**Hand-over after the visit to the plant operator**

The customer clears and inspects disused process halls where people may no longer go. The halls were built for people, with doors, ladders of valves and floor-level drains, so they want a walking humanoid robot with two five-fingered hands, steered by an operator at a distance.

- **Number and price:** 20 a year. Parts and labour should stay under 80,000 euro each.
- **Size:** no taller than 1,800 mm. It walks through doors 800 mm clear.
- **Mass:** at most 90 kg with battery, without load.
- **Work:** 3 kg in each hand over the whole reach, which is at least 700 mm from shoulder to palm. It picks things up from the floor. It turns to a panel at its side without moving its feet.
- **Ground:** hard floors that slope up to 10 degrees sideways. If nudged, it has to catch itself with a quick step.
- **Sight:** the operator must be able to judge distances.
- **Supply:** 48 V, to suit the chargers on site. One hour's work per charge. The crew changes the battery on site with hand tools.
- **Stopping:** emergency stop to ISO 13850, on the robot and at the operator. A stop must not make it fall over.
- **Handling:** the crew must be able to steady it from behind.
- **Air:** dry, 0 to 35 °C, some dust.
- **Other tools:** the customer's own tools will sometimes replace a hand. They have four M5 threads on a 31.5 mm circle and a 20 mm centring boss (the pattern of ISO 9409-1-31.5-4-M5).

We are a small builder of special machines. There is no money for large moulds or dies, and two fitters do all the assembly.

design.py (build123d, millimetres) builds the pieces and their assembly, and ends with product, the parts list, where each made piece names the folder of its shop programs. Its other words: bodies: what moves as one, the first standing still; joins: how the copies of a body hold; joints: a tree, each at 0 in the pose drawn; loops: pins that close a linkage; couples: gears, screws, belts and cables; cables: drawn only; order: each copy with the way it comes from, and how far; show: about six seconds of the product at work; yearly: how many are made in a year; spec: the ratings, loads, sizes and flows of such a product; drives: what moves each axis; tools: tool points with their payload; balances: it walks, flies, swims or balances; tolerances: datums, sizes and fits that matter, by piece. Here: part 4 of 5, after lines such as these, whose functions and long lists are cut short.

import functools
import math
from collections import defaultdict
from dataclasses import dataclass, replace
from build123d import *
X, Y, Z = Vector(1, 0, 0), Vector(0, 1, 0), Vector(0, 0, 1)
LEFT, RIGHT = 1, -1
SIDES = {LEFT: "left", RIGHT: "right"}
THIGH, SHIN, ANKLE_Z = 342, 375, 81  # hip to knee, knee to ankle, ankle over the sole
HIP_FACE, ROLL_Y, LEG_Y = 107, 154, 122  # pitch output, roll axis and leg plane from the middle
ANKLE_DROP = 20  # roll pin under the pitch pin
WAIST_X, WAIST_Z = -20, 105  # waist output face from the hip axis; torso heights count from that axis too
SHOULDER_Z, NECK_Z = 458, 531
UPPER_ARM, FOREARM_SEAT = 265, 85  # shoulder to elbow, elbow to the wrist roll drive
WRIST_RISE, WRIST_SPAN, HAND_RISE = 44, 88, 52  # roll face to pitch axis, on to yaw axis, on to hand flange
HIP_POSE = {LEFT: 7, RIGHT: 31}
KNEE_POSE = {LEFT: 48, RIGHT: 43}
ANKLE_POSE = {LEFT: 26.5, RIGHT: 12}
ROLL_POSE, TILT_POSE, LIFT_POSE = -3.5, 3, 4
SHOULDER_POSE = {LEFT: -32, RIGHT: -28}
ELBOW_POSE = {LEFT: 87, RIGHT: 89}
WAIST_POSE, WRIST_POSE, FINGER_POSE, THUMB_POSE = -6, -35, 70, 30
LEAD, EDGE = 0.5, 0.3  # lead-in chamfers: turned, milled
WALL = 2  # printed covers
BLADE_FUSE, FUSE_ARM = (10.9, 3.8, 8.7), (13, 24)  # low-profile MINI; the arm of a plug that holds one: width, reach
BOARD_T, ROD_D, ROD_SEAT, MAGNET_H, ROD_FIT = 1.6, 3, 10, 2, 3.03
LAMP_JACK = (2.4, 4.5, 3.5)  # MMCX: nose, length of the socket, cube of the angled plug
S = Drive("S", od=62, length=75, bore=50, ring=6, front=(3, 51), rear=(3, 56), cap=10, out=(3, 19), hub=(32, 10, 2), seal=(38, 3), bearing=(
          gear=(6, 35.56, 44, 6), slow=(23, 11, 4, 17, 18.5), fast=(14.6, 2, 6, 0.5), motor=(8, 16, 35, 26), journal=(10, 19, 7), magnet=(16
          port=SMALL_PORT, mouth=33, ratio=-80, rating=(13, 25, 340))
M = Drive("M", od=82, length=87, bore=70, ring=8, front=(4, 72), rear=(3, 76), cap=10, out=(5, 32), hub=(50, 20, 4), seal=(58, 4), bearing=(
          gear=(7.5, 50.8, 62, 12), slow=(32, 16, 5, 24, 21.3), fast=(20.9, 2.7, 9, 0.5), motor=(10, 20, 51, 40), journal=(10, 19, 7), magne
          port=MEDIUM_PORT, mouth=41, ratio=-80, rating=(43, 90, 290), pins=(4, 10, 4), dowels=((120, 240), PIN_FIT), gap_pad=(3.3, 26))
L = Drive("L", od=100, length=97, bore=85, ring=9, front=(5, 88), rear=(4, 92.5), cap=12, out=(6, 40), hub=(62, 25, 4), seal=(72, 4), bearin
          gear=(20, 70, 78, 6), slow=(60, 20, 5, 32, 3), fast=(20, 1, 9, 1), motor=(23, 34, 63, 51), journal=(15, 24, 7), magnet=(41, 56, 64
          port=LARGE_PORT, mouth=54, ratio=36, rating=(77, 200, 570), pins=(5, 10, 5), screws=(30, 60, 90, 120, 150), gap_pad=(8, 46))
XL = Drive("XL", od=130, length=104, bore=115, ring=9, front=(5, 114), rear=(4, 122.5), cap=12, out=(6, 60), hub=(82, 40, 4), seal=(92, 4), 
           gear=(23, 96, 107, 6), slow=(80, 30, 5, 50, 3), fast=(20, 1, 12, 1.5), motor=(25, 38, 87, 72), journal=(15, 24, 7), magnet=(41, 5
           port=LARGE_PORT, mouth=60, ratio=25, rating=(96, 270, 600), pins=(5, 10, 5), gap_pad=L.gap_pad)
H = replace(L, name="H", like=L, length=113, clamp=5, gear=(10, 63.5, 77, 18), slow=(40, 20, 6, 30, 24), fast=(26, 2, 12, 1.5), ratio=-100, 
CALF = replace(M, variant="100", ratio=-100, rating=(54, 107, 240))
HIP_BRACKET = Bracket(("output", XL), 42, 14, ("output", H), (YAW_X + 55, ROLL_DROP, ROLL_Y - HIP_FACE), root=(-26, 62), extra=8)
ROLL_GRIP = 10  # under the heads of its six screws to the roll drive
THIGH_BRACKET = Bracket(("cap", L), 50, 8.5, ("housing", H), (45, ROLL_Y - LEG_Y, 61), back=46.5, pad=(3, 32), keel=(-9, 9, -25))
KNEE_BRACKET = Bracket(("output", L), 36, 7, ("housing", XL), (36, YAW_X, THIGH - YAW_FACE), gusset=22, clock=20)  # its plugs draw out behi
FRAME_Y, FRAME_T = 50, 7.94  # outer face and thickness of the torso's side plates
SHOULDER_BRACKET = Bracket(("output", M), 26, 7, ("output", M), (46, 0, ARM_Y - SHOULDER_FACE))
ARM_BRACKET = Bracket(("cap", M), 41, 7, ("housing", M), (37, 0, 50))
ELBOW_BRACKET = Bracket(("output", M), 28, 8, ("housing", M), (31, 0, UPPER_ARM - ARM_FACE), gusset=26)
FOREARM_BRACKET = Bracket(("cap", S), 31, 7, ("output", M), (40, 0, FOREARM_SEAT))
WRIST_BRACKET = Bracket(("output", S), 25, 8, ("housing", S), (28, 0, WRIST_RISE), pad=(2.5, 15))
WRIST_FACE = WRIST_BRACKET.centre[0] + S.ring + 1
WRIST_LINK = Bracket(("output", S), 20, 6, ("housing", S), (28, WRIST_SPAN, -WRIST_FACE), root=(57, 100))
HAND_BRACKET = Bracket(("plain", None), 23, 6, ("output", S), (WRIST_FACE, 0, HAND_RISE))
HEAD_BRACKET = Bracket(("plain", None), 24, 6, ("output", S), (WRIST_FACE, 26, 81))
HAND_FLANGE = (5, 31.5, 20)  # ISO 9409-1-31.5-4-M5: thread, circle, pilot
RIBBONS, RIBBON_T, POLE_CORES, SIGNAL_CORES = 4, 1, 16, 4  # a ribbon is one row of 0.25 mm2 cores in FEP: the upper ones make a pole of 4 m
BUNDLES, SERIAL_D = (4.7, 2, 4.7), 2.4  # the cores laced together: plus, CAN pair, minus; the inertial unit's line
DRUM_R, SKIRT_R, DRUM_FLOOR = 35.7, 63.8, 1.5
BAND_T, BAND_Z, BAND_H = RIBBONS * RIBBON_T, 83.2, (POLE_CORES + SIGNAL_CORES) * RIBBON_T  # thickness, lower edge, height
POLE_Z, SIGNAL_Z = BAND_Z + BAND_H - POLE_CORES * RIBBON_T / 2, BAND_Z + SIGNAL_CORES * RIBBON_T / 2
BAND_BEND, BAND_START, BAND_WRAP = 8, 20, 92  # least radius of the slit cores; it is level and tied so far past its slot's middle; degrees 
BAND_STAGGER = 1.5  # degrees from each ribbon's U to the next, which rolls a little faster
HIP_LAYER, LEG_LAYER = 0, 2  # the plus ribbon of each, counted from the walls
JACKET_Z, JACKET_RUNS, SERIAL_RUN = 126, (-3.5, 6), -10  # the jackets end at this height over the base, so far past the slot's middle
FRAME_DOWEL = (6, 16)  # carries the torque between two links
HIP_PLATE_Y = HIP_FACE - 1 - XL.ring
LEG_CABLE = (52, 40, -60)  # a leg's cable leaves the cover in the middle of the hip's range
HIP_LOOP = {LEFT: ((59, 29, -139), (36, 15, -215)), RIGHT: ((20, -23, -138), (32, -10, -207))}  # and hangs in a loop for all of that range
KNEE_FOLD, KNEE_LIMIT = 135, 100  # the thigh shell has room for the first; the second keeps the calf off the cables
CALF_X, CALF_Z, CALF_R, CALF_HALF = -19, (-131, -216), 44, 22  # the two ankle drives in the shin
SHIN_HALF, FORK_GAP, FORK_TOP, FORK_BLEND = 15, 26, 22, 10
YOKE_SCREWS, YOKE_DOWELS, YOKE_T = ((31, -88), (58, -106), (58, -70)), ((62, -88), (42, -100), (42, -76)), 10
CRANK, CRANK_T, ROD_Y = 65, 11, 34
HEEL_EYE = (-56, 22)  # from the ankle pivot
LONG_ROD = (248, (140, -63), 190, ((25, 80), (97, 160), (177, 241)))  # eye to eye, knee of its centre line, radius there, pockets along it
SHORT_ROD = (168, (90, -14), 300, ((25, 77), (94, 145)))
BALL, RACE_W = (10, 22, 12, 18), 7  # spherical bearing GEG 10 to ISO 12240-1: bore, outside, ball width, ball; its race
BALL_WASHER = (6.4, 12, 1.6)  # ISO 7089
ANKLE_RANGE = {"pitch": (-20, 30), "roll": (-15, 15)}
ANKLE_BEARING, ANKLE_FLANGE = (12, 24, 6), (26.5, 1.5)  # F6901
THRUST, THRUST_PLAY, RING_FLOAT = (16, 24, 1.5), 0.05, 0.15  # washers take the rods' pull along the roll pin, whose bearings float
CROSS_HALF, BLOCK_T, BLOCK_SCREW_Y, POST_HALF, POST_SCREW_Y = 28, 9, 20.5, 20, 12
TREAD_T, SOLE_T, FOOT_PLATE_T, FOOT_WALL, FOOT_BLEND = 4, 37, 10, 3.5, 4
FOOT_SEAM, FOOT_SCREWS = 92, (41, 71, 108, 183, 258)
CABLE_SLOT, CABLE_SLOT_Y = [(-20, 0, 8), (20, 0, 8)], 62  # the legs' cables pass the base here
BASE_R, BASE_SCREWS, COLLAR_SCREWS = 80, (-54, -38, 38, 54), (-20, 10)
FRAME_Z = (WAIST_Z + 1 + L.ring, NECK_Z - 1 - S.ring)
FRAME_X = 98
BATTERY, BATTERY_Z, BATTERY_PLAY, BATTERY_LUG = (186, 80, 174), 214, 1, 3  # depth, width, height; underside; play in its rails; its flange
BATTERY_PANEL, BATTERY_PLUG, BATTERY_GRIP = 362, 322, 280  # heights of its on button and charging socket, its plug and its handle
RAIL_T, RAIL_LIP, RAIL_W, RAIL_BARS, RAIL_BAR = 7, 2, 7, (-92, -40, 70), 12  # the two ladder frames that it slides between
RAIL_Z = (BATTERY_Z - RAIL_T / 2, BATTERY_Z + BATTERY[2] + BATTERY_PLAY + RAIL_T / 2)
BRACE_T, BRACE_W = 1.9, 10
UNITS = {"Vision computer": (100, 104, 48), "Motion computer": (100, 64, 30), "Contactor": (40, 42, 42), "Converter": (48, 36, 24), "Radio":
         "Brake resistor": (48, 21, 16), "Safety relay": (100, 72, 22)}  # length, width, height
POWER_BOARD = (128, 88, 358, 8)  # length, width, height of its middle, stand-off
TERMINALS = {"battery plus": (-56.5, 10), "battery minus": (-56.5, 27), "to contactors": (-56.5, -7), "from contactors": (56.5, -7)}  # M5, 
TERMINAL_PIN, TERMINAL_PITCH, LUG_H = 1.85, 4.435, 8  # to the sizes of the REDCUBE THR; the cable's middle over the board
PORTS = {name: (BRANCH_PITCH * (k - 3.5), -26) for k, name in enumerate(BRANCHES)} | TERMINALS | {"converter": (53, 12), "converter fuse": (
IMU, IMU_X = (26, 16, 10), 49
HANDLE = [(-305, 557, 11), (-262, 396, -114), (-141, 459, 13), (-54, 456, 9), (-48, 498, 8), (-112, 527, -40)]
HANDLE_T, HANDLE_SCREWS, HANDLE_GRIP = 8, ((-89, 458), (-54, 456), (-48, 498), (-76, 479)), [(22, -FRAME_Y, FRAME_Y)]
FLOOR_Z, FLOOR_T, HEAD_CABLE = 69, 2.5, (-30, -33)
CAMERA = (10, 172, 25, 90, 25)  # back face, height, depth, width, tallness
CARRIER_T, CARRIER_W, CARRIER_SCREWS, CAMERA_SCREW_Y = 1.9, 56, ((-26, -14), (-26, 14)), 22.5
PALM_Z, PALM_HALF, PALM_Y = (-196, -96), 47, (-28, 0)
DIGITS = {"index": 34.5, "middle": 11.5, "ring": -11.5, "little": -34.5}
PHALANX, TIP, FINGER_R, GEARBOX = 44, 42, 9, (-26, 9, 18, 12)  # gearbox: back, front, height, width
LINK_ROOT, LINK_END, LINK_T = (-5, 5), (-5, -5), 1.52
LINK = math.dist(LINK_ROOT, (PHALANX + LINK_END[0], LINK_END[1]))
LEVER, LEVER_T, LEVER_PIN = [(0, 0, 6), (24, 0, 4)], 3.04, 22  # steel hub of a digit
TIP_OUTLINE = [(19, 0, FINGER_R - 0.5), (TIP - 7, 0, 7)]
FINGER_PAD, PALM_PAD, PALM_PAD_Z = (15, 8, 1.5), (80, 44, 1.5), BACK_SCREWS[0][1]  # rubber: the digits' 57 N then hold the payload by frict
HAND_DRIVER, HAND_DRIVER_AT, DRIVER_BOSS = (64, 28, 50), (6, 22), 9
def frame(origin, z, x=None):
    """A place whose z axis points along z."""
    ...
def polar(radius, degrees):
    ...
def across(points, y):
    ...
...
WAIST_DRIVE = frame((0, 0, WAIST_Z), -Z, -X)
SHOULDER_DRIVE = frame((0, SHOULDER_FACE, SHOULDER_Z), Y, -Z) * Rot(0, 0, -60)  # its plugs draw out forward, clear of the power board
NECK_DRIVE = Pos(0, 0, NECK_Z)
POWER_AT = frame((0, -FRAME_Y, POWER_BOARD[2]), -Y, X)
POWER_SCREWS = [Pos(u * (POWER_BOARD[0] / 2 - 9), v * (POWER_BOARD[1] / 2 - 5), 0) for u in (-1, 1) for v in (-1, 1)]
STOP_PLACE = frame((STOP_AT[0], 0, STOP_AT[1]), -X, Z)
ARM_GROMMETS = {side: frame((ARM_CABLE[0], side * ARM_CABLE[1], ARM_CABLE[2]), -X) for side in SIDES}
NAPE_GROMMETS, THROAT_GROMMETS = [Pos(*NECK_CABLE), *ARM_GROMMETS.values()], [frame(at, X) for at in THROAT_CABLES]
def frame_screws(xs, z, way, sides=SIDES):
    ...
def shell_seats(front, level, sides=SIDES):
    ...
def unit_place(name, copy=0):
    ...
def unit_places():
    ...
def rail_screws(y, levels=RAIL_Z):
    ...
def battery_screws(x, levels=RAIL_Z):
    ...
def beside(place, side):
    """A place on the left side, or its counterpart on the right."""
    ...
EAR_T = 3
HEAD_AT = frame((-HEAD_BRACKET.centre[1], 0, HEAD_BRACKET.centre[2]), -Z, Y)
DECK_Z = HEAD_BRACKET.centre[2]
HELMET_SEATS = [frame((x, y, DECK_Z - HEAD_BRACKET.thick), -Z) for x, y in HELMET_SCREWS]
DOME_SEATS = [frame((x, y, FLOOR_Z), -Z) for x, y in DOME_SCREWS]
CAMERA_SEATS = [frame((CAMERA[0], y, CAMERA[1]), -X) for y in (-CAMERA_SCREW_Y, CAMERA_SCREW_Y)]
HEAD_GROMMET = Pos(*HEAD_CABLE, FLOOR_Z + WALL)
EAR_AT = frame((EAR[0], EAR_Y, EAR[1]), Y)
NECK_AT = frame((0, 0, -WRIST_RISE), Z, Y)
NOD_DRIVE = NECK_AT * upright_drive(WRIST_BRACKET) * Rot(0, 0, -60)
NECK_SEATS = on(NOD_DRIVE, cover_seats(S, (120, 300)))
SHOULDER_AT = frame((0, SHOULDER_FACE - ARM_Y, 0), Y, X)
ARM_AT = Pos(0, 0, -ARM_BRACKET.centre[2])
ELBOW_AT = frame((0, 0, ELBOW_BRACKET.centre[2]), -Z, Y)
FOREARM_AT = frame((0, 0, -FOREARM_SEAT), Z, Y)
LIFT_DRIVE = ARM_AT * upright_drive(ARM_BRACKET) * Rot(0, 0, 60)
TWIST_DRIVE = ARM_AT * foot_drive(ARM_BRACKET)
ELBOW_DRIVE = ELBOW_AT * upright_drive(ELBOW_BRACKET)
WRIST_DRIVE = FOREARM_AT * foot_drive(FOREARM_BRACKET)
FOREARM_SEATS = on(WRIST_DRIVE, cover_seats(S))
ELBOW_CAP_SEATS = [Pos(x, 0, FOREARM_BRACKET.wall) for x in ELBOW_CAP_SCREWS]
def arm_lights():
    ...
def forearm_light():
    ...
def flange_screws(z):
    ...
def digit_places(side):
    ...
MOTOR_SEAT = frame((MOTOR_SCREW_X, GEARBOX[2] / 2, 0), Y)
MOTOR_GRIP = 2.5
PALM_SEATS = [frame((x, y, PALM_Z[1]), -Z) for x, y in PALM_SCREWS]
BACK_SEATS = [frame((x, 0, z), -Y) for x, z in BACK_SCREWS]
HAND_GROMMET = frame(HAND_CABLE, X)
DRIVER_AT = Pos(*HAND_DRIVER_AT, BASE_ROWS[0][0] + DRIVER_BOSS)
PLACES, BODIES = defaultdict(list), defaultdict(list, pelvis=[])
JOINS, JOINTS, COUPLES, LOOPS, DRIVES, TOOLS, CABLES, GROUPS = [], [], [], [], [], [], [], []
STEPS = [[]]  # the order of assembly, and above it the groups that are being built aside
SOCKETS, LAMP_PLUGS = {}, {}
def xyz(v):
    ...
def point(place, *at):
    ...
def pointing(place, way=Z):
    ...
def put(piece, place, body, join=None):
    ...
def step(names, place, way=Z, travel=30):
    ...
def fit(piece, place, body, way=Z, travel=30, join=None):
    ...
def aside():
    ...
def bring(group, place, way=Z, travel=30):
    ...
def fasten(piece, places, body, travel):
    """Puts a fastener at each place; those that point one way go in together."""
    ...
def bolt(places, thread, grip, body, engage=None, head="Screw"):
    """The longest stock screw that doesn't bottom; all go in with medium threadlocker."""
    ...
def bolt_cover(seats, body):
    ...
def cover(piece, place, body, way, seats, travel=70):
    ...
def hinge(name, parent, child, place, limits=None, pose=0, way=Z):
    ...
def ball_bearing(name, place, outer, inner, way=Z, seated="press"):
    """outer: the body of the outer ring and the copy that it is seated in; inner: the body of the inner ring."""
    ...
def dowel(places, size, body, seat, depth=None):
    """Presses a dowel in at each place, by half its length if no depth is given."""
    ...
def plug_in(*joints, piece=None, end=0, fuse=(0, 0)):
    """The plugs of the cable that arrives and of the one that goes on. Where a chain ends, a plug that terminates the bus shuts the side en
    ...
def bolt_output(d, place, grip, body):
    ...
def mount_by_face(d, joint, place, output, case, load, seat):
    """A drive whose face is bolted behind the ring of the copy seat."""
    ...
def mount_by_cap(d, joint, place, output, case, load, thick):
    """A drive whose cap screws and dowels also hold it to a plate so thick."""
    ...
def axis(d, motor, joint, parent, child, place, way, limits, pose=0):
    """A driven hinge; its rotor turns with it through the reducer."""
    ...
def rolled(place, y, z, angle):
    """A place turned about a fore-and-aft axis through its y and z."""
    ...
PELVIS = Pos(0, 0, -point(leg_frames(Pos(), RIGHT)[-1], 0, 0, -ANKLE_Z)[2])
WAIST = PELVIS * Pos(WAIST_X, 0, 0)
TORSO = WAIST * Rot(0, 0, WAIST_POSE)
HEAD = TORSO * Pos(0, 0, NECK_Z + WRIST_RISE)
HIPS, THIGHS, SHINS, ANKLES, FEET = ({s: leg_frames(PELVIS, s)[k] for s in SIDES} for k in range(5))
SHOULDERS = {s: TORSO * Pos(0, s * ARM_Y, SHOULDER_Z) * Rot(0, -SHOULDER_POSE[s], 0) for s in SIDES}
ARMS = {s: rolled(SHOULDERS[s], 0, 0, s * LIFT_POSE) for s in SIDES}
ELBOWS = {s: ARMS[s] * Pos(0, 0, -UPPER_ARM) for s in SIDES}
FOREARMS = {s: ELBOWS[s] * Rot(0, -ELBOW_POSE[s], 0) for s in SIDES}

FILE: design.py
WRISTS = {s: FOREARMS[s] * Pos(0, 0, -FOREARM_SEAT - S.length) * Rot(0, 0, s * WRIST_POSE) for s in SIDES}
HANDS = {s: WRISTS[s] * Pos(0, 0, -WRIST_RISE - WRIST_SPAN - HAND_RISE) for s in SIDES}
HALVES, FLANKS = {True: ("front", X), False: ("rear", -X)}, {"inner": -1, "outer": 1}


def tie_bands(piece, place, body, outer):
    """Opens a group and ties one end of both of the waist's bands to a piece."""
    aside()
    wall = fit(piece, place, body)
    STEPS[-1].append({"put": [put("Cable tie", place * tie, body, (wall, "tie")) for tie in band_ties(outer)], "in_place": "tied"})
    return wall


def build_pelvis():
    aside()
    base = fit("Torso base", TORSO, "torso")
    motor = mount_by_face(L, "waist", TORSO * WAIST_DRIVE, PELVIS * WAIST_OUTPUT, "torso", "pelvis", base)
    axis(L, motor, "waist", "pelvis", "torso", TORSO * WAIST_DRIVE, -Z, (-90, 90), WAIST_POSE)
    for s, side in SIDES.items():
        aside()
        fit(f"Side plate {side}", TORSO, "torso")
        joint, place = f"{side} shoulder pitch", TORSO * beside(SHOULDER_DRIVE, s)
        motor = mount_by_cap(M, joint, place, SHOULDERS[s] * beside(SHOULDER_AT, s), "torso", f"{side} shoulder", FRAME_T)
        axis(M, motor, joint, "torso", f"{side} shoulder", place, -Z * s, (-60, 170), SHOULDER_POSE[s])
        bring(f"{side} frame", TORSO, Y * s, 60)
        bolt(on(TORSO, frame_screws(BASE_SCREWS, WAIST_Z + 5.2, -Z, [s])), 4, L.ring - 4.2, "torso")
        fit("Cable guide", TORSO * Pos(0, s * CABLE_SLOT_Y, FRAME_Z[0]), "torso", Z, 15, (base, "glue"))
    plug_in("waist", end=1)
    tie_bands("Waist skirt", TORSO, "torso", True)
    bring("skirt", TORSO, -Z)
    bolt_cover(on(TORSO, SKIRT_SEATS), "torso")
    bring("torso frame", TORSO)
    aside()
    bridge = fit("Pelvis bridge", PELVIS, "pelvis")
    for s in SIDES:
        dowel(on(PELVIS, bridge_dowels(s * HIP_PLATE_Y)), FRAME_DOWEL, "pelvis", bridge)
    JOINS.append([tie_bands("Waist ring", WAIST, "pelvis", False), bridge, "glue"])
    bring("drum", WAIST)
    bring("bridge", PELVIS, -Z)
    bolt_output(L, PELVIS * WAIST_OUTPUT, BRIDGE_GRIP, "pelvis")
    fit("Inertial unit", PELVIS * IMU_AT, "pelvis")
    bolt(on(PELVIS * IMU_AT, ears(IMU[0], EAR_T)), 3, EAR_T, "pelvis")
    for s, side in SIDES.items():
        aside()
        plate = fit("Hip plate", PELVIS * Rot(0, 0, 90 - 90 * s), "pelvis")
        joint, place = f"{side} hip pitch", PELVIS * beside(HIP_DRIVE, s)
        motor = mount_by_face(XL, joint, place, HIPS[s] * beside(HIP_AT, s), "pelvis", f"{side} hip", plate)
        axis(XL, motor, joint, "pelvis", f"{side} hip", place, -Z * s, (-30, 120), HIP_POSE[s])
        bring(f"{side} hip plate", PELVIS, Y * s, 110)
        bolt(on(PELVIS, hip_plate_screws(s * (HIP_FACE - 6.2))[0]), 5, XL.ring - 5.2, "pelvis")
        plug_in(joint, end=-s)
        cover("Cable clip", PELVIS * beside(CLIP_SEAT, s), "pelvis", Z, [PELVIS * beside(CLIP_SEAT, s)], 12)
    fit("Tie bar", PELVIS, "pelvis", -Z)
    for s in SIDES:
        bolt(on(PELVIS, hip_plate_screws(s * (HIP_FACE - 6.2))[1]), 5, XL.ring - 5.2, "pelvis")
    for front, (half, way) in HALVES.items():
        cover(f"Pelvis cover {half}", PELVIS, "pelvis", way, on(PELVIS, pelvis_seats(way.X)), 90)


def build_thigh(s):
    side, at = SIDES[s], lambda place: THIGHS[s] * beside(place, s)
    hip, thigh, knee, shin = (f"{side} {link}" for link in ("hip", "thigh", "knee link", "shin"))
    root = HIPS[s] * beside(HIP_AT, s)
    fit(f"Hip bracket {side}", root, hip)
    bolt_output(XL, root, HIP_BRACKET.thick, hip)
    aside()
    bracket = fit(f"Thigh bracket {side}", at(THIGH_AT), thigh)
    yaw = mount_by_cap(L, f"{side} hip yaw", at(YAW_DRIVE), at(KNEE_AT), thigh, knee, THIGH_BRACKET.thick)
    output = root * beside(upright_drive(HIP_BRACKET), s)
    roll = mount_by_face(H, f"{side} hip roll", at(ROLL_DRIVE), output, thigh, hip, bracket)
    plug_in(f"{side} hip roll")
    for half, way in FLANKS.items():
        cover(f"Thigh shell {half} {side}", THIGHS[s], thigh, Y * s * way, [at(p) for p in on(YAW_DRIVE, cover_seats(L)) if p.position.Y * way > 0], 90)
    plug_in(f"{side} hip yaw")
    bring(thigh, output, -Z, 12)
    bolt_output(H, output, ROLL_GRIP, hip)
    axis(H, roll, f"{side} hip roll", hip, thigh, output, Z * s, (-30, 40), ROLL_POSE)
    axis(L, yaw, f"{side} hip yaw", thigh, knee, at(KNEE_AT), -Z * s, (-30, 40))
    cover(f"Hip cover {side}", root, hip, Z, on(root, HIP_COVER_SEATS), 100)
    bracket = fit(f"Knee bracket {side}", at(KNEE_AT), knee)
    bolt_output(L, at(KNEE_AT), KNEE_BRACKET.thick, knee)
    motor = mount_by_face(XL, f"{side} knee", at(KNEE_DRIVE), SHINS[s] * beside(KNEE_OUTPUT, s), knee, shin, bracket)
    axis(XL, motor, f"{side} knee", knee, shin, SHINS[s], Y, (0, KNEE_LIMIT), KNEE_POSE[s])
    cover(f"Knee cover {side}", at(Pos(0, 0, -THIGH)), knee, Y * s, on(at(KNEE_DRIVE), cover_seats(XL, KNEE_COVER_ANGLES)), 120)
    plug_in(f"{side} knee", fuse=(-s, 15))


def crank_eye(way, length, heel):
    """Where a rod of either leg meets its crank, if its other eye is at heel in the shin."""
    return meet((CALF_X, ANKLE_DRIVES[way].position.Z), CRANK, (heel.X, heel.Z), math.sqrt(length ** 2 - (abs(heel.Y) - ROD_Y) ** 2))


def crank_rates(pitch):
    """For the outer and the inner crank: degrees for a degree of the ankle's pitch, and of its roll."""
    def angle(way, length, up, over):
        foot = rolled(Pos(0, 0, -SHIN) * Rot(0, -pitch - up, 0), 0, -ANKLE_DROP, over)
        return heading((CALF_X, ANKLE_DRIVES[way].position.Z), crank_eye(way, length, Vector(point(foot, HEEL_EYE[0], way * ROD_Y, HEEL_EYE[1]))))

    return [[abs(angle(way, rod[0], up, over) - angle(way, rod[0], -up, -over)) for up, over in ((0.5, 0), (0, 0.5))] for way, rod in ((1, LONG_ROD), (-1, SHORT_ROD))]


def ankle_rating(k):
    """What both motors give in pitch (0) or roll (1) alone: torque with the toe fully raised, where the levers are shortest, and speed in mid-range."""
    (a, b), middle = crank_rates(ANKLE_RANGE["pitch"][1]), crank_rates(sum(ANKLE_RANGE["pitch"]) / 2)
    gain = (a[0] * b[1] + a[1] * b[0]) / max(a[1 - k], b[1 - k])
    return {"rated": int(gain * CALF.rating[0]), "peak": int(gain * CALF.rating[1]), "speed": int(CALF.rating[2] / max(rate[k] for rate in middle))}


def clamp_balls(faces, body):
    fasten("Washer M6", faces, body, 4)
    bolt([face * Pos(0, 0, BALL_WASHER[2]) for face in faces], 6, BALL_WASHER[2], body, head="Button screw")


def build_shin(s):
    side, at, pivot, ankle = SIDES[s], lambda place: SHINS[s] * beside(place, s), ANKLES[s], FEET[s]
    shin, cross, foot, floor = f"{side} shin", f"{side} cross", f"{side} foot", ankle * ANKLE_AT.inverse()
    aside()
    frame_copy = fit(f"Shin {side}", SHINS[s], shin)
    linkage = {}
    for way, which, rod, size in ((1, "outer", "Long rod", LONG_ROD), (-1, "inner", "Short rod", SHORT_ROD)):
        ball = ankle * frame((HEEL_EYE[0], s * way * ROD_Y, HEEL_EYE[1]), Y)
        low, centre = (SHINS[s].inverse() * ball).position, (CALF_X, ANKLE_DRIVES[way].position.Z)
        high = crank_eye(way, size[0], low)
        along = Vector(high[0], s * way * ROD_Y, high[1]) - low
        crank = at(frame(ANKLE_DRIVES[way].position, Y * way, (high[0] - centre[0], 0, high[1] - centre[1])))
        motor = mount_by_face(CALF, f"{side} {which} crank", at(ANKLE_DRIVES[way]), crank, shin, f"{side} {which} crank", frame_copy)
        linkage[which] = motor, crank, rod, size[0], SHINS[s] * frame(low, along.cross(along.cross(Y)), along), ball
    aside()
    middle = fit("Ankle cross", pivot, cross)
    roll = pivot * frame((0, 0, -ANKLE_DROP), X)
    fit("Roll pin", roll, cross, Z, 80, (middle, "press"))
    for turn, end in zip((0, 180), on(roll, both_ends(ROLL_HALF))):
        aside()
        block = fit("Pivot block", ankle * Rot(0, 0, turn), foot)
        fit("Thrust washer", end * Pos(0, 0, CROSS_HALF + THRUST_PLAY - ROLL_HALF), foot, -Z, 5, (block, "glue"))
        bring(f"{side} pivot block {turn}", end)
        ball_bearing("Ankle bearing", end * Pos(0, 0, -ANKLE_BEARING[2] - RING_FLOAT), (foot, block), cross)
        bolt([end], 8, 0, cross, head="Button screw")
    bring(cross, pivot, -Z, 50)
    pitch = pivot * frame((0, 0, 0), Y)
    fit("Pitch pin", pitch, cross, Z, 50, (middle, "press"))  # a sleeve through the far cheek's bore backs the cross
    for end in on(pitch, both_ends(CALF_HALF)):
        ball_bearing("Ankle bearing", end * Pos(0, 0, -ANKLE_BEARING[2]), (shin, frame_copy), cross)
        bolt([end], 8, 0, cross, head="Button screw")
    aside()
    fit("Foot plate", floor, foot)
    fit("Heel post", ankle, foot)
    bolt(on(ankle, post_screws(SOLE_T + 5.2 - ANKLE_Z)), 5, FOOT_PLATE_T - 5.2, foot)
    bring(foot, ankle, -Z, 20)
    bolt(on(ankle, block_screws(SOLE_T + 5.2 - ANKLE_Z)), 5, FOOT_PLATE_T - 5.2, foot)
    sole = fit("Sole", floor, foot, -Z)
    fasten("Tapping screw 2.9x13", on(floor, SOLE_SCREWS), foot, 26)
    for front, piece in ((False, "Heel"), (True, "Toe")):
        fit(f"{piece} tread", floor, foot, -Z, 10, (sole, "glue"))
        shell = cover(f"{piece} cover", floor, foot, HALVES[front][1], on(floor, foot_seats([x for x in FOOT_SCREWS if (x > FOOT_SEAM) == front])), 220 if front else 100)
    fit("Instep inset", floor * INSET_AT, foot, Z, 5, (shell, "glue"))
    hinge(f"{side} ankle pitch", shin, cross, pivot, ANKLE_RANGE["pitch"], ANKLE_POSE[s], -Y)
    hinge(f"{side} ankle roll", cross, foot, roll, ANKLE_RANGE["roll"], TILT_POSE, Z * s)
    for which, (motor, crank, rod, length, place, ball) in linkage.items():
        arm, link, eye = f"{side} {which} crank", f"{side} {which} rod", crank * Pos(CRANK, 0, CRANK_RISE - 2 - BALL[2] / 2)
        aside()
        bar = fit(rod, place, link)
        for x, spot, body in ((0, ball, foot), (length, eye, arm)):
            step([put("Rod bearing race", place * Pos(x, 0, 0), link, (bar, "press")), put("Rod bearing ball", spot, body)], place)
        aside()
        lever = fit("Crank", crank, arm)
        fit("Crank pin", eye * Pos(0, 0, BALL[2] / 2), arm, join=(lever, "press"))
        bring(arm + " arm", crank)
        clamp_balls([eye * downward(-BALL[2] / 2)], arm)
        bring(link, crank)
        bolt_output(M, crank, CRANK_GRIP, arm)
        hinge(arm, shin, arm, crank)
        JOINTS.append({"name": link, "type": "ball", "on": arm, "moves": link, "at": point(eye), "axis": pointing(eye)})
        LOOPS.append({"between": [link, foot], "at": point(place), "axis": pointing(place), "type": "ball"})
    heel = ankle * frame((HEEL_EYE[0], 0, HEEL_EYE[1]), Y)
    fit("Heel axle", heel, foot, Z, 80)  # its two screws centre it, and clamp the balls to the post
    clamp_balls(on(heel, both_ends(HEEL_HALF)), foot)
    for k, (which, joint, other) in enumerate((("outer", "pitch", "roll"), ("inner", "roll", "pitch"))):  # both motors work both axes; each axis names one of them
        DRIVES.append({"joint": f"{side} ankle {joint}", "with": f"{side} ankle {other}", "by": linkage[which][0]} | ankle_rating(k))
    dowel([at(p) for p in across(YOKE_DOWELS, -SHIN_HALF)], FRAME_DOWEL, shin, frame_copy)
    fit(f"Shin yoke {side}", SHINS[s], shin, -Y * s)
    bolt([at(p) for p in across(YOKE_SCREWS, -SHIN_HALF - YOKE_GRIP)], 8, YOKE_GRIP, shin)
    plug_in(f"{side} inner crank", piece="Calf plug")
    plug_in(f"{side} outer crank", piece="Calf plug", end=-s)
    calf = cover("Calf cover", SHINS[s], shin, -X, on(SHINS[s], CALF_SEATS))
    for place in CALF_LIGHTS:
        fit("Cover lamp", SHINS[s] * place, shin, Z, 6, (calf, "glue"))
    bring(shin, at(KNEE_OUTPUT), Z, 12)
    bolt_output(XL, at(KNEE_OUTPUT), YOKE_T - 6, shin)

def build_torso():
    for z, turn in zip(RAIL_Z, (0, 180)):
        fit("Battery rail", TORSO * Pos(0, 0, z) * Rot(turn, 0, 0) * Pos(0, 0, RAIL_T / 2), "torso", -X, 200)
        for s in SIDES:
            bolt(on(TORSO, rail_screws(s * FRAME_Y, [z])), 4, FRAME_T, "torso")
    fit("Cross brace", TORSO * frame((FRAME_X, 0, 0), X, Y), "torso")
    bolt([TORSO * seat * Pos(0, 0, BRACE_T) for seat in shell_seats(True, "middle")], 3, COVER_GRIP, "torso", head="Button screw")
    for name, place in unit_places():
        fit(name, TORSO * place, "torso")
        bolt(on(TORSO * place, ears(UNITS[name][0], EAR_T)), 3, EAR_T, "torso")
    fasten("Board spacer", on(TORSO * POWER_AT, POWER_SCREWS), "torso", 10)
    board = TORSO * POWER_AT * Pos(0, 0, POWER_BOARD[3])
    fit("Power board", board, "torso")
    bolt(on(board * Pos(0, 0, BOARD_T), POWER_SCREWS), 3, POWER_BOARD[3] + BOARD_T, "torso", 7)
    plug_in("left shoulder pitch", "right shoulder pitch")
    aside()
    collar = fit("Collar plate", TORSO, "torso")
    neck = HEAD * NECK_AT
    motor = mount_by_face(S, "neck yaw", TORSO * NECK_DRIVE, neck, "torso", "neck", collar)
    axis(S, motor, "neck yaw", "torso", "neck", neck, Z, (-80, 80))
    bring("collar", TORSO, Z, 90)
    plug_in("neck yaw")
    bolt(on(TORSO, frame_screws(COLLAR_SCREWS, NECK_Z - 4, Z)), 4, S.ring - 3, "torso")
    for front, (half, way) in HALVES.items():
        for s, side in SIDES.items():
            cover(f"Torso shell {half} {side}", TORSO, "torso", way, on(TORSO, shell_seats(front, "lower", [s])), 150)
    cover("Chest shell", TORSO, "torso", X, on(TORSO, shell_seats(True, "upper")), 120)
    fasten("Grommet", on(TORSO, THROAT_GROMMETS), "torso", 40)
    for s in SIDES:
        fit("Handle arm", TORSO * Pos(0, s * (FRAME_Y + HANDLE_T / 2) - HANDLE_T / 2, 0), "torso", -X, 100)
        bolt(on(TORSO, across(HANDLE_SCREWS, s * (FRAME_Y + HANDLE_T))), 6, HANDLE_T, "torso", 8)
    aside()
    fit("Nape shell", TORSO, "torso")
    fasten("Nape grommet", on(TORSO, NAPE_GROMMETS), "torso", 20)
    stop = TORSO * STOP_PLACE
    step([put("Stop button body", stop, "torso"), put("Stop button head", stop, "stop button")], stop, Z, 50)
    fit("Stop button nut", stop, "torso", -Z, 50)
    GROUPS.append({"group": "nape", "steps": STEPS.pop()})
    STEPS[-1].append({"put": ["@nape"], "path": [pointing(TORSO, move) for move in (Vector(-45, 0, 0), Vector(-220, 0, 130))]})  # it slips down the handle's arms
    bolt_cover(on(TORSO, shell_seats(False, "upper")), "torso")
    JOINTS.append({"name": "stop button", "type": "slide", "on": "torso", "moves": "stop button", "at": point(stop), "axis": pointing(stop, -Z), "range": [0, 5]})
    grip = TORSO * frame((HANDLE[0][0], 0, HANDLE[0][1]), Y)
    fit("Handle grip", grip, "torso", X)
    bolt(on(grip, both_ends(FRAME_Y + HANDLE_T)), 6, HANDLE_T, "torso")
    fit("Battery", TORSO, "torso", -X, 220)
    bolt(on(TORSO, battery_screws(-FRAME_X - BATTERY_LUG)), 4, BATTERY_LUG, "torso")
    cover("Battery hatch", TORSO, "torso", -X, on(TORSO, shell_seats(False, "middle")), 40)
    return neck


def build_head(neck):
    bracket = fit("Wrist bracket", neck, "neck")  # the neck shares the wrist's bracket
    bolt_output(S, neck, WRIST_BRACKET.thick, "neck")
    output = HEAD * HEAD_AT * upright_drive(HEAD_BRACKET)
    motor = mount_by_face(S, "neck pitch", HEAD * NOD_DRIVE, output, "neck", "head", bracket)
    axis(S, motor, "neck pitch", "neck", "head", HEAD, Y, (-35, 35))
    cover("Neck cover", HEAD, "neck", -Y, on(HEAD, NECK_SEATS), 85)
    plug_in("neck pitch", end=-1)
    aside()
    fit("Head bracket", HEAD * HEAD_AT, "head")
    fit("Camera carrier", HEAD, "head")
    bolt([HEAD * Pos(x, y, DECK_Z + CARRIER_T) for x, y in CARRIER_SCREWS], 3, CARRIER_T, "head")
    fit("Camera", HEAD, "head", X)
    bolt([HEAD * p * Pos(0, 0, CARRIER_T) for p in CAMERA_SEATS], 3, CARRIER_T, "head")
    cover("Helmet floor", HEAD, "head", -Z, on(HEAD, HELMET_SEATS), 100)
    fit("Grommet", HEAD * HEAD_GROMMET, "head", -Z, 10)
    aside()
    halves = {LEFT: fit("Helmet left", HEAD, "head")}
    halves[RIGHT] = fit("Helmet right", HEAD, "head", -Y, join=(halves[LEFT], "glue"))
    fit("Visor", HEAD, "head", X, 40, (halves[LEFT], "glue"))
    for s in SIDES:
        for piece in ("Ear ring", "Ear disc"):
            fit(piece, HEAD * beside(EAR_AT, s), "head", Z, 12, (halves[s], "glue"))
    for seat in DOME_SEATS:
        fit("Insert M3", HEAD * seat * Pos(0, 0, -FLOOR_T), "head", Z, 8, (halves[LEFT if seat.position.Y > 0 else RIGHT], "glue"))
    bring("helmet", HEAD, Z, 150)
    bolt(on(HEAD, DOME_SEATS), 3, FLOOR_T, "head", head="Button screw")
    bring("head", output, Z, 10)
    bolt_output(S, output, sunk_grip(S), "head")


def build_arm(s):
    side = SIDES[s]
    upper, lower, fore, wrist = (lambda place, base=base: base[s] * beside(place, s) for base in (ARMS, ELBOWS, FOREARMS, WRISTS))
    shoulder, arm, elbow, forearm, carpus, link, hand = (f"{side} {name}" for name in ("shoulder", "upper arm", "elbow link", "forearm", "wrist", "wrist link", "hand"))
    root = SHOULDERS[s] * beside(SHOULDER_AT, s)
    fit("Shoulder bracket", root, shoulder)
    bolt_output(M, root, SHOULDER_BRACKET.thick, shoulder)
    aside()
    bracket = fit("Arm bracket", upper(ARM_AT), arm)
    twist = mount_by_cap(M, f"{side} arm yaw", upper(TWIST_DRIVE), lower(ELBOW_AT), arm, elbow, ARM_BRACKET.thick)
    output = armpit = root * upright_drive(SHOULDER_BRACKET)
    lift = mount_by_face(M, f"{side} shoulder roll", upper(LIFT_DRIVE), output, arm, shoulder, bracket)
    for half, way in FLANKS.items():
        shell = cover(f"Arm shell {half} {side}", ARMS[s], arm, Y * s * way, [upper(p) for p in on(TWIST_DRIVE, cover_seats(M)) if p.position.Y * way > 0])
    for place in arm_lights():
        fit("Cover lamp", upper(place), arm, Z, 6, (shell, "glue"))
    plug_in(f"{side} shoulder roll", f"{side} arm yaw")
    axis(M, lift, f"{side} shoulder roll", shoulder, arm, output, Z * s, (-10, 130), LIFT_POSE)  # a hanging arm needs 10 to clear the hip
    axis(M, twist, f"{side} arm yaw", arm, elbow, lower(ELBOW_AT), -Z * s, (-90, 90))
    bracket = fit("Elbow bracket", lower(ELBOW_AT), elbow)
    bolt_output(M, lower(ELBOW_AT), ELBOW_BRACKET.thick, elbow)
    output = fore(FOREARM_AT * upright_drive(FOREARM_BRACKET))
    motor = mount_by_face(M, f"{side} elbow", lower(ELBOW_DRIVE), output, elbow, forearm, bracket)
    axis(M, motor, f"{side} elbow", elbow, forearm, ELBOWS[s], -Y, (0, 130), ELBOW_POSE[s])
    for front, (half, way) in HALVES.items():
        cover(f"Elbow shell {half} {side}", ELBOWS[s], elbow, way, [lower(p) for p in on(ELBOW_DRIVE, cover_seats(M)) if (p.position.X > 0) == front])
    plug_in(f"{side} elbow", fuse=(s, 7.5))
    aside()
    fit("Forearm bracket", fore(FOREARM_AT), forearm)
    roll = wrist(frame((0, 0, 0), -Z, -Y))
    motor = mount_by_cap(S, f"{side} wrist roll", fore(WRIST_DRIVE), roll, forearm, carpus, FOREARM_BRACKET.thick)
    axis(S, motor, f"{side} wrist roll", forearm, carpus, roll, -Z * s, (-113, 113), WRIST_POSE)
    for front, (half, way) in HALVES.items():
        shell = cover(f"Forearm shell {half} {side}", FOREARMS[s], forearm, way, [fore(p) for p in FOREARM_SEATS if (p.position.X > 0) == front])
    fit("Cover lamp", fore(forearm_light()), forearm, Z, 6, (shell, "glue"))
    bring(forearm, output, Z, 12)
    bolt_output(M, output, sunk_grip(M), forearm)
    cover("Elbow cap", output, forearm, Z, on(output, ELBOW_CAP_SEATS), 15)
    bracket = fit("Wrist bracket", roll, carpus)
    bolt_output(S, roll, WRIST_BRACKET.thick, carpus)
    pitch = wrist(frame((0, -WRIST_FACE, -WRIST_RISE), -Y, -X))
    motor = mount_by_face(S, f"{side} wrist pitch", roll * upright_drive(WRIST_BRACKET) * Rot(0, 0, -60 * s), pitch, carpus, link, bracket)
    axis(S, motor, f"{side} wrist pitch", carpus, link, pitch, Z * s, (-92, 92))
    bracket = fit(f"Wrist link {side}", pitch, link, Z, 12)
    bolt_output(S, pitch, sunk_grip(S), link)
    output = HANDS[s] * Rot(0, 0, 180) * upright_drive(HAND_BRACKET)
    motor = mount_by_face(S, f"{side} wrist yaw", pitch * beside(upright_drive(WRIST_LINK), s), output, link, hand, bracket)
    axis(S, motor, f"{side} wrist yaw", link, hand, output, Z * s, (-92, 92))
    aside()
    build_hand(s, hand)
    bring(hand, output, Z, 10)
    bolt_output(S, output, sunk_grip(S), hand)
    plug_in(*(f"{side} {joint}" for joint in ("wrist roll", "wrist pitch", "wrist yaw")))
    bring(arm, armpit, -Z, 12)
    bolt_output(M, armpit, sunk_grip(M), shoulder)


def build_hand(s, hand):
    side, at = SIDES[s], lambda place: HANDS[s] * beside(place, s)
    palm = fit(f"Palm {side}", HANDS[s], hand)
    fit("Hand back", HANDS[s] * Rot(0, 0, 90 - 90 * s), hand, Y)
    fasten("Tapping screw 2.9x13", [at(p * Pos(0, 0, 3)) for p in BACK_SEATS], hand, 42)
    fit("Palm pad", at(frame((0, PALM_Y[0], PALM_PAD_Z), -Y, X)), hand, Z, 5, (palm, "glue"))
    for name, place in digit_places(s).items():
        build_digit(f"{side} {name}", HANDS[s] * place, THUMB_POSE if name == "thumb" else FINGER_POSE, hand)
    fit("Hand driver", at(DRIVER_AT), hand)
    fasten("Tapping screw 2.9x13", on(at(DRIVER_AT), ears(HAND_DRIVER[0], EAR_T)), hand, 14)
    base = fit(f"Hand base {side}", HANDS[s], hand, Z, 70)
    fit("Grommet", at(HAND_GROMMET), hand, Z, 10)
    fasten("Tapping screw 2.9x13", [at(p) for p in PALM_SEATS], hand, 14)
    for place in flange_screws(0):
        fit("Insert M5", HANDS[s] * place, hand, Z, 10, (base, "press"))  # knurled, and melted in with heat
    fit("Hand bracket", HANDS[s] * Rot(0, 0, 180), hand)
    bolt(on(HANDS[s], flange_screws(HAND_BRACKET.thick)), HAND_FLANGE[0], HAND_BRACKET.thick, hand, head="Button screw")
    TOOLS.append({"on": palm, "at": point(HANDS[s], 0, -s * 48, -170), "payload_kg": 3})


def build_digit(name, root, bend, hand):
    """A worm gear motor turns the knuckle; a crossed link from its case curls the tip."""
    half, tip, link = GEARBOX[3] / 2, name + " tip", name + " link"
    bone, joint = root * Rot(0, 0, bend), polar(PHALANX, bend)
    end = meet(joint, math.hypot(*LINK_END), LINK_ROOT, LINK)
    last = root * Pos(*joint, 0) * Rot(0, 0, heading(joint, end) - heading((0, 0), LINK_END))
    bar = root * Pos(*LINK_ROOT, -half - 0.2 - LINK_T) * Rot(0, 0, heading(LINK_ROOT, end))
    aside()
    motor = [put("Finger motor case", root, hand), put("Finger motor shaft", bone, name)]
    step(motor, root)
    aside()
    phalanx = fit("Phalanx", bone, name)
    JOINS.append([fit("Knuckle lever", bone * Pos(0, 0, half + 0.3), name, Z, 6, (phalanx, "glue")), motor[1], "glue"])  # the flat drives it, retaining compound keeps it on
    fit("Link pin", bone * Pos(LEVER_PIN, 0, half + 0.3 + LEVER_T), name, Z, 12, (phalanx, "press"))
    bring(name + " bone", bone, Z, 20)
    finger = fit("Fingertip", last, tip, -Z, 20)
    fit("Knuckle pin", last * Pos(0, 0, 10.1), tip, Z, 14, (finger, "press"))
    fit("Finger link", bar, link, -Z, 5)
    for x, body, seat in ((0, hand, motor[0]), (LINK, tip, finger)):
        fit("Link pin", bar * frame((x, 0, -0.15), -Z), body, Z, 12, (seat, "press"))
    (x0, _, r0), (x1, _, r1) = TIP_OUTLINE
    ball = last * Pos((x0 + x1) / 2, 0, 1) * Rot(0, 0, math.degrees(math.asin((r1 - r0) / (x1 - x0))))
    for place, rise, body, seat in ((bone * Pos(PHALANX / 2, 0, 1), FINGER_R, name, phalanx), (ball, (r0 + r1) / 2, tip, finger)):
        fit("Finger pad", place * frame((0, rise, 0), Y, X), body, Z, 3, (seat, "glue"))
    bring(name, root, X, 50)
    bolt([root * MOTOR_SEAT * Pos(0, 0, MOTOR_GRIP)], 2, MOTOR_GRIP, hand)
    hinge(name, hand, name, root, (0, 80), bend)
    hinge(tip, name, tip, last)
    hinge(link, hand, link, bar)
    LOOPS.append({"between": [link, tip], "at": point(bar, LINK, 0, 0), "axis": pointing(bar)})
    DRIVES.append({"joint": name, "by": motor, "rated": 0.5, "peak": 1.2, "speed": 120})


build_pelvis()
for limb in SIDES:
    build_thigh(limb)
    build_shin(limb)
build_head(build_torso())
for limb in SIDES:
    build_arm(limb)


# ================================================================ cables
# A loop across a joint bows sideways far enough for the whole range of that joint
def plug(joint, which, way=X, s=LEFT):
    """Where a cable leaves one of a drive's two plugs: straight (X), to its own side (Y) or along the drive (Z, -Z)."""
    body, place, _, size, _ = SOCKETS[joint]
    (wide, high, long), way = size.body, Vector(way.X, way.Y * which * s, way.Z)
    return [(body, point(place, *(Vector(long - high / 2, which * s * size.pitch / 2, 0) + way * (wide if way.Y else high) / 2)), pointing(place, way))]


def fused(joint, which, s):
    """Where the thinner cable leaves a fused plug's arm, toward the drive's axis."""
    body, place, _, size, _ = SOCKETS[joint]
    return terminal(body, place, (size.body[2] - size.body[1], which * s * size.pitch / 2, 3.5 - FUSE_ARM[1]), -X)


def terminal(body, place, at, way):
    return [(body, point(place, *at), pointing(place, way))]


def port(name, plug=0):
    """On the power board; the cable runs straight through a plug so high."""
    return [terminal("torso", TORSO * POWER_AT, (*PORTS[name], POWER_BOARD[3] + BOARD_T + rise), Z)[0] for rise in sorted({0, plug})]


def lug(name, degrees):
    """A ring lug on one of the power board's terminals, turned so far from the board's x."""
    return terminal("torso", TORSO * POWER_AT, (*TERMINALS[name], POWER_BOARD[3] + BOARD_T + LUG_H), Vector(polar(1, degrees)))


def jack(name, u, way, copy=0, rise=11):
    """On the side of a unit in the torso that faces way, u from its middle along x, y or z, and rise over its foot."""
    place, (length, width, _) = unit_place(name, copy), UNITS[name]
    lengthwise, up = abs(Vector(pointing(place, X)).dot(way)) > 0.5, Vector(pointing(place))
    along = Vector(*map(abs, up.cross(way)))
    return terminal("torso", TORSO, place.position + up * rise + along * u + way * (length if lengthwise else width) / 2, way)


def via(body, place, *spots, s=LEFT):
    return [(body, point(place, x, s * y, z), None) for x, y, z in spots]


def through(body, grommet, way=Z):
    """The middle of a grommet; the cable slides in it."""
    return terminal(body, grommet, (0, 0, -WALL / 2), way)


def cable(d, *parts):
    stops = sum(parts, [])
    spots = [Vector(at) for _, at, _ in stops]
    ways = [Vector(stops[0][2]), *(Vector(stop[2] or (b - a).normalized() + (c - b).normalized()) for stop, a, b, c in zip(stops[1:], spots, spots[1:], spots[2:])), -Vector(stops[-1][2])]
    CABLES.append({"d": d, "finish": "black rubber", "through": [[body, at, xyz(way.normalized())] for (body, at, _), way in zip(stops, ways)]})


def waist_loop(s, layer, z):
    """The cores about height z of one ribbon: down through the base, along the skirt, round the U, back along the drum, down through the floor and outward."""
    depth, behind = (layer + 0.5) * RIBBON_T, RIBBONS - 1 - layer
    inner, outer, high, low = DRUM_R + depth, SKIRT_R - depth, BAND_Z + BAND_H + BAND_BEND - z, z - BAND_Z + BAND_BEND
    wrap = BAND_WRAP + behind * BAND_STAGGER - WAIST_POSE * outer / (inner + outer)

    def leg(body, base, radius, bend, up, degrees):
        runs = [(BAND_START - polar(bend, a)[0], z + up * (bend - polar(bend, a)[1]), Vector(0, -up * polar(1, a)[1], -polar(1, a)[0])) for a in (0, 45)]
        runs += [(BAND_START + (radius * math.radians(degrees) - BAND_START) * k / 2, z, -Y * up) for k in range(3)]
        return [terminal(body, base * band_place(s, radius, run, level), (0, 0, 0), way)[0] for run, level, way in runs][::up]

    turn, half, out = WAIST * band_place(s, inner, inner * math.radians(wrap), z), (outer - inner) / 2, BAND_BEND + behind * RIBBON_T
    foot = WAIST * Pos(band_place(s, inner, BAND_START - low, z - low).position)
    bight = [terminal("pelvis", turn * Pos(half, 0, 0) * Rot(0, 0, -a), (half, 0, 0), -Y)[0] for a in (45, 90, 135)]
    away = [terminal("pelvis", foot * Pos(0, s * out, 0) * Rot(s * a, 0, 0), (0, -s * out, 0), -Z)[0] for a in (45, 90)]
    return leg("torso", TORSO, outer, high, 1, wrap + WAIST_POSE) + bight + leg("pelvis", WAIST, inner, low, -1, wrap) + away


def backward(stops):
    return [(body, at, xyz(-Vector(way))) for body, at, way in stops]


def jacket_end(s, run, shift=0):
    """Where the cores leave a jacket over the base."""
    return terminal("torso", TORSO * band_place(s, CABLE_SLOT_Y, run, JACKET_Z), (0, -shift, 0), -Z)


def cross_waist(s, layer, run, feed, gathered, onward=None):
    """A branch's jacket ends over the base, and its cores go on as two ribbons of a band: plus in that layer, minus and the CAN pair in the next.
    From their place in the row, counted forward, gathered gives where each of the three is a bundle again, and onward its further way if no jacket takes it."""
    cable(9, feed, backward(jacket_end(s, run)))
    for size, row, ribbon, z in zip(BUNDLES, (-1, 0, 1), (layer, layer + 1, layer + 1), (POLE_Z, SIGNAL_Z, POLE_Z)):
        shift = row * (BUNDLES[0] + BUNDLES[1]) / 2
        cable(RIBBON_T, jacket_end(s, run, shift), waist_loop(s, ribbon, z), backward(gathered(s * shift)))
        if onward:
            cable(size, gathered(s * shift), onward(s * shift))


def wire_lamp(joint, way, spots, lamp, toward):
    """From the plug in a drive's cap, which is turned to way, to the lamp in its cover."""
    body, place = LAMP_PLUGS[joint]
    cable(1, terminal(body, place, way * LAMP_JACK[2] / 2 + Z * (LEAD + LAMP_JACK[2] / 2), way), spots, [(body, point(lamp, 0, 0, -3.5), toward)])


def wire_supply():
    inside = functools.partial(via, "torso", TORSO)
    battery = lambda rise: terminal("torso", TORSO, (-FRAME_X - BATTERY_LUG - 6.5, -32, BATTERY_PLUG + rise), -Y)
    cable(8, battery(-5), inside((-98, -64, 331)), lug("battery plus", 215))
    cable(8, battery(5), inside((-99, -63, 345)), lug("battery minus", 210))
    cable(8, lug("to contactors", 280), jack("Contactor", -14, Z, 0, 18))
    cable(8, jack("Contactor", 4, -Z, 0, 32), inside((-24, -82, 249), (-4, -82, 240), (17, -82, 248)), jack("Contactor", -4, -Z, 1, 32))
    cable(8, lug("from contactors", 265), jack("Contactor", 17, Z, 1, 20))
    cable(5, port("brake"), inside((-40, -84, 394), (-76, -86, 350)), jack("Brake resistor", 0, Z))
    cable(4, port("converter"), inside((60, -78, 356), (68, -70, 318)), jack("Converter", -10, Z))
    cable(3, jack("Converter", -11, -Z), jack("Radio", -15, X))
    cable(3, jack("Converter", -14, X, rise=16), inside((111, -46, 247), (111, 40, 240), (92, 62, 234)), jack("Motion computer", -18, X))
    cable(4, jack("Converter", 12, X, rise=16), inside((114, -48, 279), (110, 47, 310), (95, 63, 329)), jack("Vision computer", -17, X))


def wire_signals():
    inside, low = functools.partial(via, "torso", TORSO), functools.partial(via, "pelvis", PELVIS)
    cable(3, terminal("torso", TORSO * STOP_PLACE, (0, 0, -47), -Z), inside((-48, 3, 452), (-50, 12, 422)), jack("Safety relay", 16, -X))
    cable(3, jack("Safety relay", -18, -Y, rise=6), inside((-3, -50, 387), (-3, -52, 322), (-3, -60, 296)), jack("Radio", -3, Z))
    cable(3, jack("Safety relay", -42, -Y, rise=6), inside((-27, -50, 387)), jack("Contactor", 8, Z, 0, 4))
    cable(3, jack("Safety relay", 8, -Y, rise=6), inside((23, -50, 387)), jack("Contactor", -8, Z, 1, 4))
    cable(4, jack("Safety relay", 22, X), inside((80, 32, 407), (72, 73, 408), (74, 73, 300)), jack("Motion computer", 25, X, rise=20))
    cable(6, port("bus"), inside((56, -85, 387), (101, -63, 365), (108, 29, 293), (92, 62, 268)), jack("Motion computer", 13, X))
    cable(3, jack("Vision computer", -20, -Z), jack("Motion computer", -20, Z))
    cable(3, jack("Radio", -30, -Z), inside((-36, -61, 192), (-66, -44, 176), (-66, 44, 176), (-36, 61, 192)), jack("Motion computer", -30, -Z))
    gathered = terminal("pelvis", PELVIS, (0, 56, 64), X)
    cable(SERIAL_D, jack("Motion computer", -10, -Z), inside((-12, 61, 150)), backward(jacket_end(LEFT, SERIAL_RUN)))
    cable(RIBBON_T, jacket_end(LEFT, SERIAL_RUN), waist_loop(LEFT, LEG_LAYER, SIGNAL_Z), backward(gathered))
    cable(SERIAL_D, gathered, low((18, 54, 64), (40, 40, 59)), terminal("pelvis", PELVIS * IMU_AT, (IMU[0] / 2, 5, 8), X))
    cable(4, jack("Vision computer", -40, Z, rise=6), inside((-64, 48, 422), (-92, 18, 412), (-108, -26, 428)), through("torso", TORSO * NAPE_GROMMETS[0]),
          inside((-104, -42, 511), (-61, -100, 547), (-38, -44, 608)), through("head", HEAD * HEAD_GROMMET), via("head", HEAD, (-8, -52, 130), (15, -61, 163)),
          terminal("head", HEAD, (CAMERA[0] + CAMERA[2] / 2, -CAMERA[3] / 2, CAMERA[1]), -Y))


def wire_outlets():
    inside, throat = functools.partial(via, "torso", TORSO), on(TORSO, THROAT_GROMMETS)
    cable(7, port("waist", 16), inside((-54, -102, 309), (-72, -76, 246), (-65, -52, 198)), plug("waist", -1, Y))
    wire_leg(RIGHT, inside((-18, -99, 322), (-16, -110, 294), (3, -92, 215)), inside((-30, -98, 323), (-27, -110, 296), (-10, -92, 215)))
    wire_leg(LEFT, inside((8, -99, 323), (15, -111, 299), (52, -92, 232), (68, -46, 192), (69, 52, 196), (43, 74, 184), (14, 69, 156)),
             inside((-5, -99, 323), (1, -111, 298), (29, -94, 226), (59, -46, 178), (60, 36, 181), (31, 61, 177), (3, 64, 156)))
    cable(6, port("right arm", 12), inside((20, -87, 338), (24, -96, 356), (40, -94, 405), (46, -80, 434)), plug("right shoulder pitch", -1, Z, RIGHT))
    cable(6, port("left arm", 12), inside((48, -98, 345), (103, -64, 388), (113, 25, 399), (95, 59, 408), (67, 60, 427)), plug("left shoulder pitch", -1))
    cable(5, port("neck", 12), inside((48, -92, 346), (76, -79, 406), (69, -29, 425), (46, -11, 477)), through("torso", throat[1]), inside((85, -2, 495), (91, 12, 496), (85, 26, 495)),
          through("torso", throat[2], -Z), inside((43, 30, 475)), plug("neck yaw", 1, Y))
    cable(5, plug("neck yaw", -1, Z), inside((33, -19, 499)), through("torso", throat[0]), inside((77, -31, 509), (98, -60, 516), (87, -71, 536)), plug("neck pitch", 1))


def wire_leg(s, hip_way, leg_way):
    side = SIDES[s]
    drive = lambda joint, which, way=X: plug(f"{side} {joint}", which, way, s)
    pelvis, thigh, knee, shin = (functools.partial(via, body, place, s=s) for body, place in
                                 (("pelvis", PELVIS), (f"{side} thigh", THIGHS[s]), (f"{side} knee link", THIGHS[s]), (f"{side} shin", SHINS[s])))
    inlet, jacket = Pos(*drive("hip pitch", 1, Z)[0][1]), PELVIS * Pos(14, s * 67, 67)
    slope = Vector(0.8, 0, 0.6)  # of the hip drive's back, over which the cores turn to its plug
    leg_run, hip_run = JACKET_RUNS[::s]
    cross_waist(s, HIP_LAYER, hip_run, port(f"{side} hip", 16) + hip_way, lambda shift: terminal("pelvis", inlet, slope * 19 + Y * s * (53 - shift), -slope),
                lambda shift: terminal("pelvis", inlet, slope * shift + Y * s * 34, -Y * s) + terminal("pelvis", inlet, slope * shift, Y * s))
    cross_waist(s, LEG_LAYER, leg_run, port(f"{side} leg", 16) + leg_way, lambda shift: terminal("pelvis", jacket, (0, s * shift, 0), X))
    cable(9, terminal("pelvis", jacket, (0, 0, 0), X), terminal("pelvis", PELVIS * beside(CLIP_SEAT * CLIP_EYE, s), (0, 0, 0), -Z), pelvis((68, 62, -4), (59, 53, -29), LEG_CABLE, *HIP_LOOP[s]),
          thigh((-40, -81, -217), (-32, -49, -148)), drive("hip roll", -1))
    cable(9, drive("hip roll", 1), thigh((-78, -75, -189), (-113, -58, -189), (-109, -20, -179)), drive("hip yaw", -1))
    cable(9, drive("hip yaw", 1), thigh((-79, 18, -180), (-96, 42, -194), (-101, 74, -206)), knee((-86, 126, -225), (-51, 128, -253), (-34, 92, -275)), drive("knee", 1, -Z))
    cable(6, fused(f"{side} knee", -1, s), knee((0, 71, -342)), shin((-4, 71, -70), (-16, 60, -128)), drive("inner crank", -1))
    cable(6, drive("inner crank", 1, Y), shin((-48, 51, -169), (-54, 28, -172), (-53, -27, -176), (-48, -51, -178)), drive("outer crank", 1, Y))
    forward, (near, far) = pointing(SHINS[s], X), on(SHINS[s], CALF_LIGHTS)[::-s]
    wire_lamp(f"{side} inner crank", -Y * s, shin((-37.5, 65.5, -226), (-54, 67, -225), (-62, 62, -222), (-61, 55, -219)), near, pointing(SHINS[s], Y * s + X / 2))
    wire_lamp(f"{side} outer crank", -Y * s, shin((-38, -66, -128), (-47, -66, -160), (-52, -56, -200)), far, forward)

def wire_arm(s):
    side = SIDES[s]
    drive = lambda joint, which, way=X: plug(f"{side} {joint}", which, way, s)
    torso, arm, elbow, forearm, wrist, link, hand = (functools.partial(via, body, place, s=s) for body, place in (
        ("torso", TORSO), (f"{side} upper arm", ARMS[s]), (f"{side} elbow link", ELBOWS[s]), (f"{side} forearm", FOREARMS[s]),
        (f"{side} wrist", WRISTS[s]), (f"{side} wrist link", WRISTS[s]), (f"{side} hand", HANDS[s])))
    cable(6, drive("shoulder pitch", 1, Y), torso((4, 65, 406), (-50, 92, 422)), through("torso", TORSO * ARM_GROMMETS[s]), torso((-160, 128, 412), (-151, 199, 389), (-127, 282, 412)),
          drive("shoulder roll", 1, -Z))
    cable(6, drive("shoulder roll", -1, -Z), arm((-75, 36, -14), (-103, 23, -15), (-106, 9, -35), (-78, 5, -52)), drive("arm yaw", 1))
    cable(6, drive("arm yaw", -1), arm((-89, -9, -59), (-100, -40, -69), (-62, -53, -90)), elbow((-20, -53, 128), (-5, -50, 84)), drive("elbow", -1))
    cable(5, fused(f"{side} elbow", 1, s), elbow((-2, -63, -8)), forearm((-17, -61, -42), (-5, -45, -67)), drive("wrist roll", 1, -Z))
    cable(5, drive("wrist roll", -1, Y), forearm((30, -49, -93), (37, -85, -118), (63, -72, -159), (88, -19, -170), (79, -2, -171)), drive("wrist pitch", 1))  # slack for the whole roll
    cable(5, drive("wrist pitch", -1, -Z), wrist((80, 76, -34), (89, 63, -87)), link((71, 47, -118)), drive("wrist yaw", -1, -Z))
    high, low = (ARMS[s] * beside(place, s) for place in arm_lights())
    wire_lamp(f"{side} shoulder roll", X, arm((-43.5, 18, 2), (-45, 38, 6.5), (-39, 41.5, 7), (-28.5, 41.5, 2.5)), high, pointing(ARMS[s]))
    wire_lamp(f"{side} arm yaw", -Y * s, arm((10, 9, -43), (11, 22, -41), (10.5, 40, -40), (9, 42, -47.5), (10.5, 40.5, -90.5)), low, pointing(ARMS[s]))
    wire_lamp(f"{side} wrist roll", -Y * s, forearm((-9, 11, -78), (-29, 11.5, -74.5), (-32.5, 14, -82), (-29, 28, -94)), FOREARMS[s] * beside(forearm_light(), s), pointing(FOREARMS[s], -Y * s))
    driver = HANDS[s] * beside(DRIVER_AT, s)
    cable(5, drive("wrist yaw", 1, -Z), link((80, 35, -136), (120, 20, -162)), hand((132, 7, -22), (100, 7, -45)), through(f"{side} hand", HANDS[s] * beside(HAND_GROMMET, s), -Z),
          terminal(f"{side} hand", driver, (HAND_DRIVER[0] / 2, -10 * s, 40 - DRIVER_BOSS), X))
    for k, (name, place) in enumerate(digit_places(s).items()):
        x = 18 - 10 * k
        spots = [(x, -4, -92), (15, 1, -104), (26, 8, -112)] if name == "thumb" else [(x, -6, -96), (x, -12, -124), ((x + DIGITS[name]) / 2, -14, -140)]
        cable(2.2, terminal(f"{side} hand", driver, (x - HAND_DRIVER_AT[0], -s * HAND_DRIVER[1] / 2, 14 - DRIVER_BOSS), -Y * s), hand(*spots),
              terminal(f"{side} hand", HANDS[s] * place, (GEARBOX[0] - 30, 0, 0), -X))  # six cores: armature and encoder


wire_supply()
wire_signals()
wire_outlets()
for limb in SIDES:
    wire_arm(limb)


def copies(name, piece):
    return [place * piece for place in PLACES[name]]


if __name__ == "__main__":
    assembly = Compound(children=[
        *copies("Housing S", make_housing(S)),  # Housing S
        *copies("Output hub S", make_hub(S)),  # Output hub S
        *copies("Bearing plate S", make_bearing_plate(S)),  # Bearing plate S
        *copies("Rotor shaft S", make_rotor_shaft(S)),  # Rotor shaft S
        *copies("Cap S", make_cap(S)),  # Cap S
        *copies("Retainer S", make_retainer(S)),  # Retainer S
        *copies("Clamp disc S", make_clamp_disc(S)),  # Clamp disc S
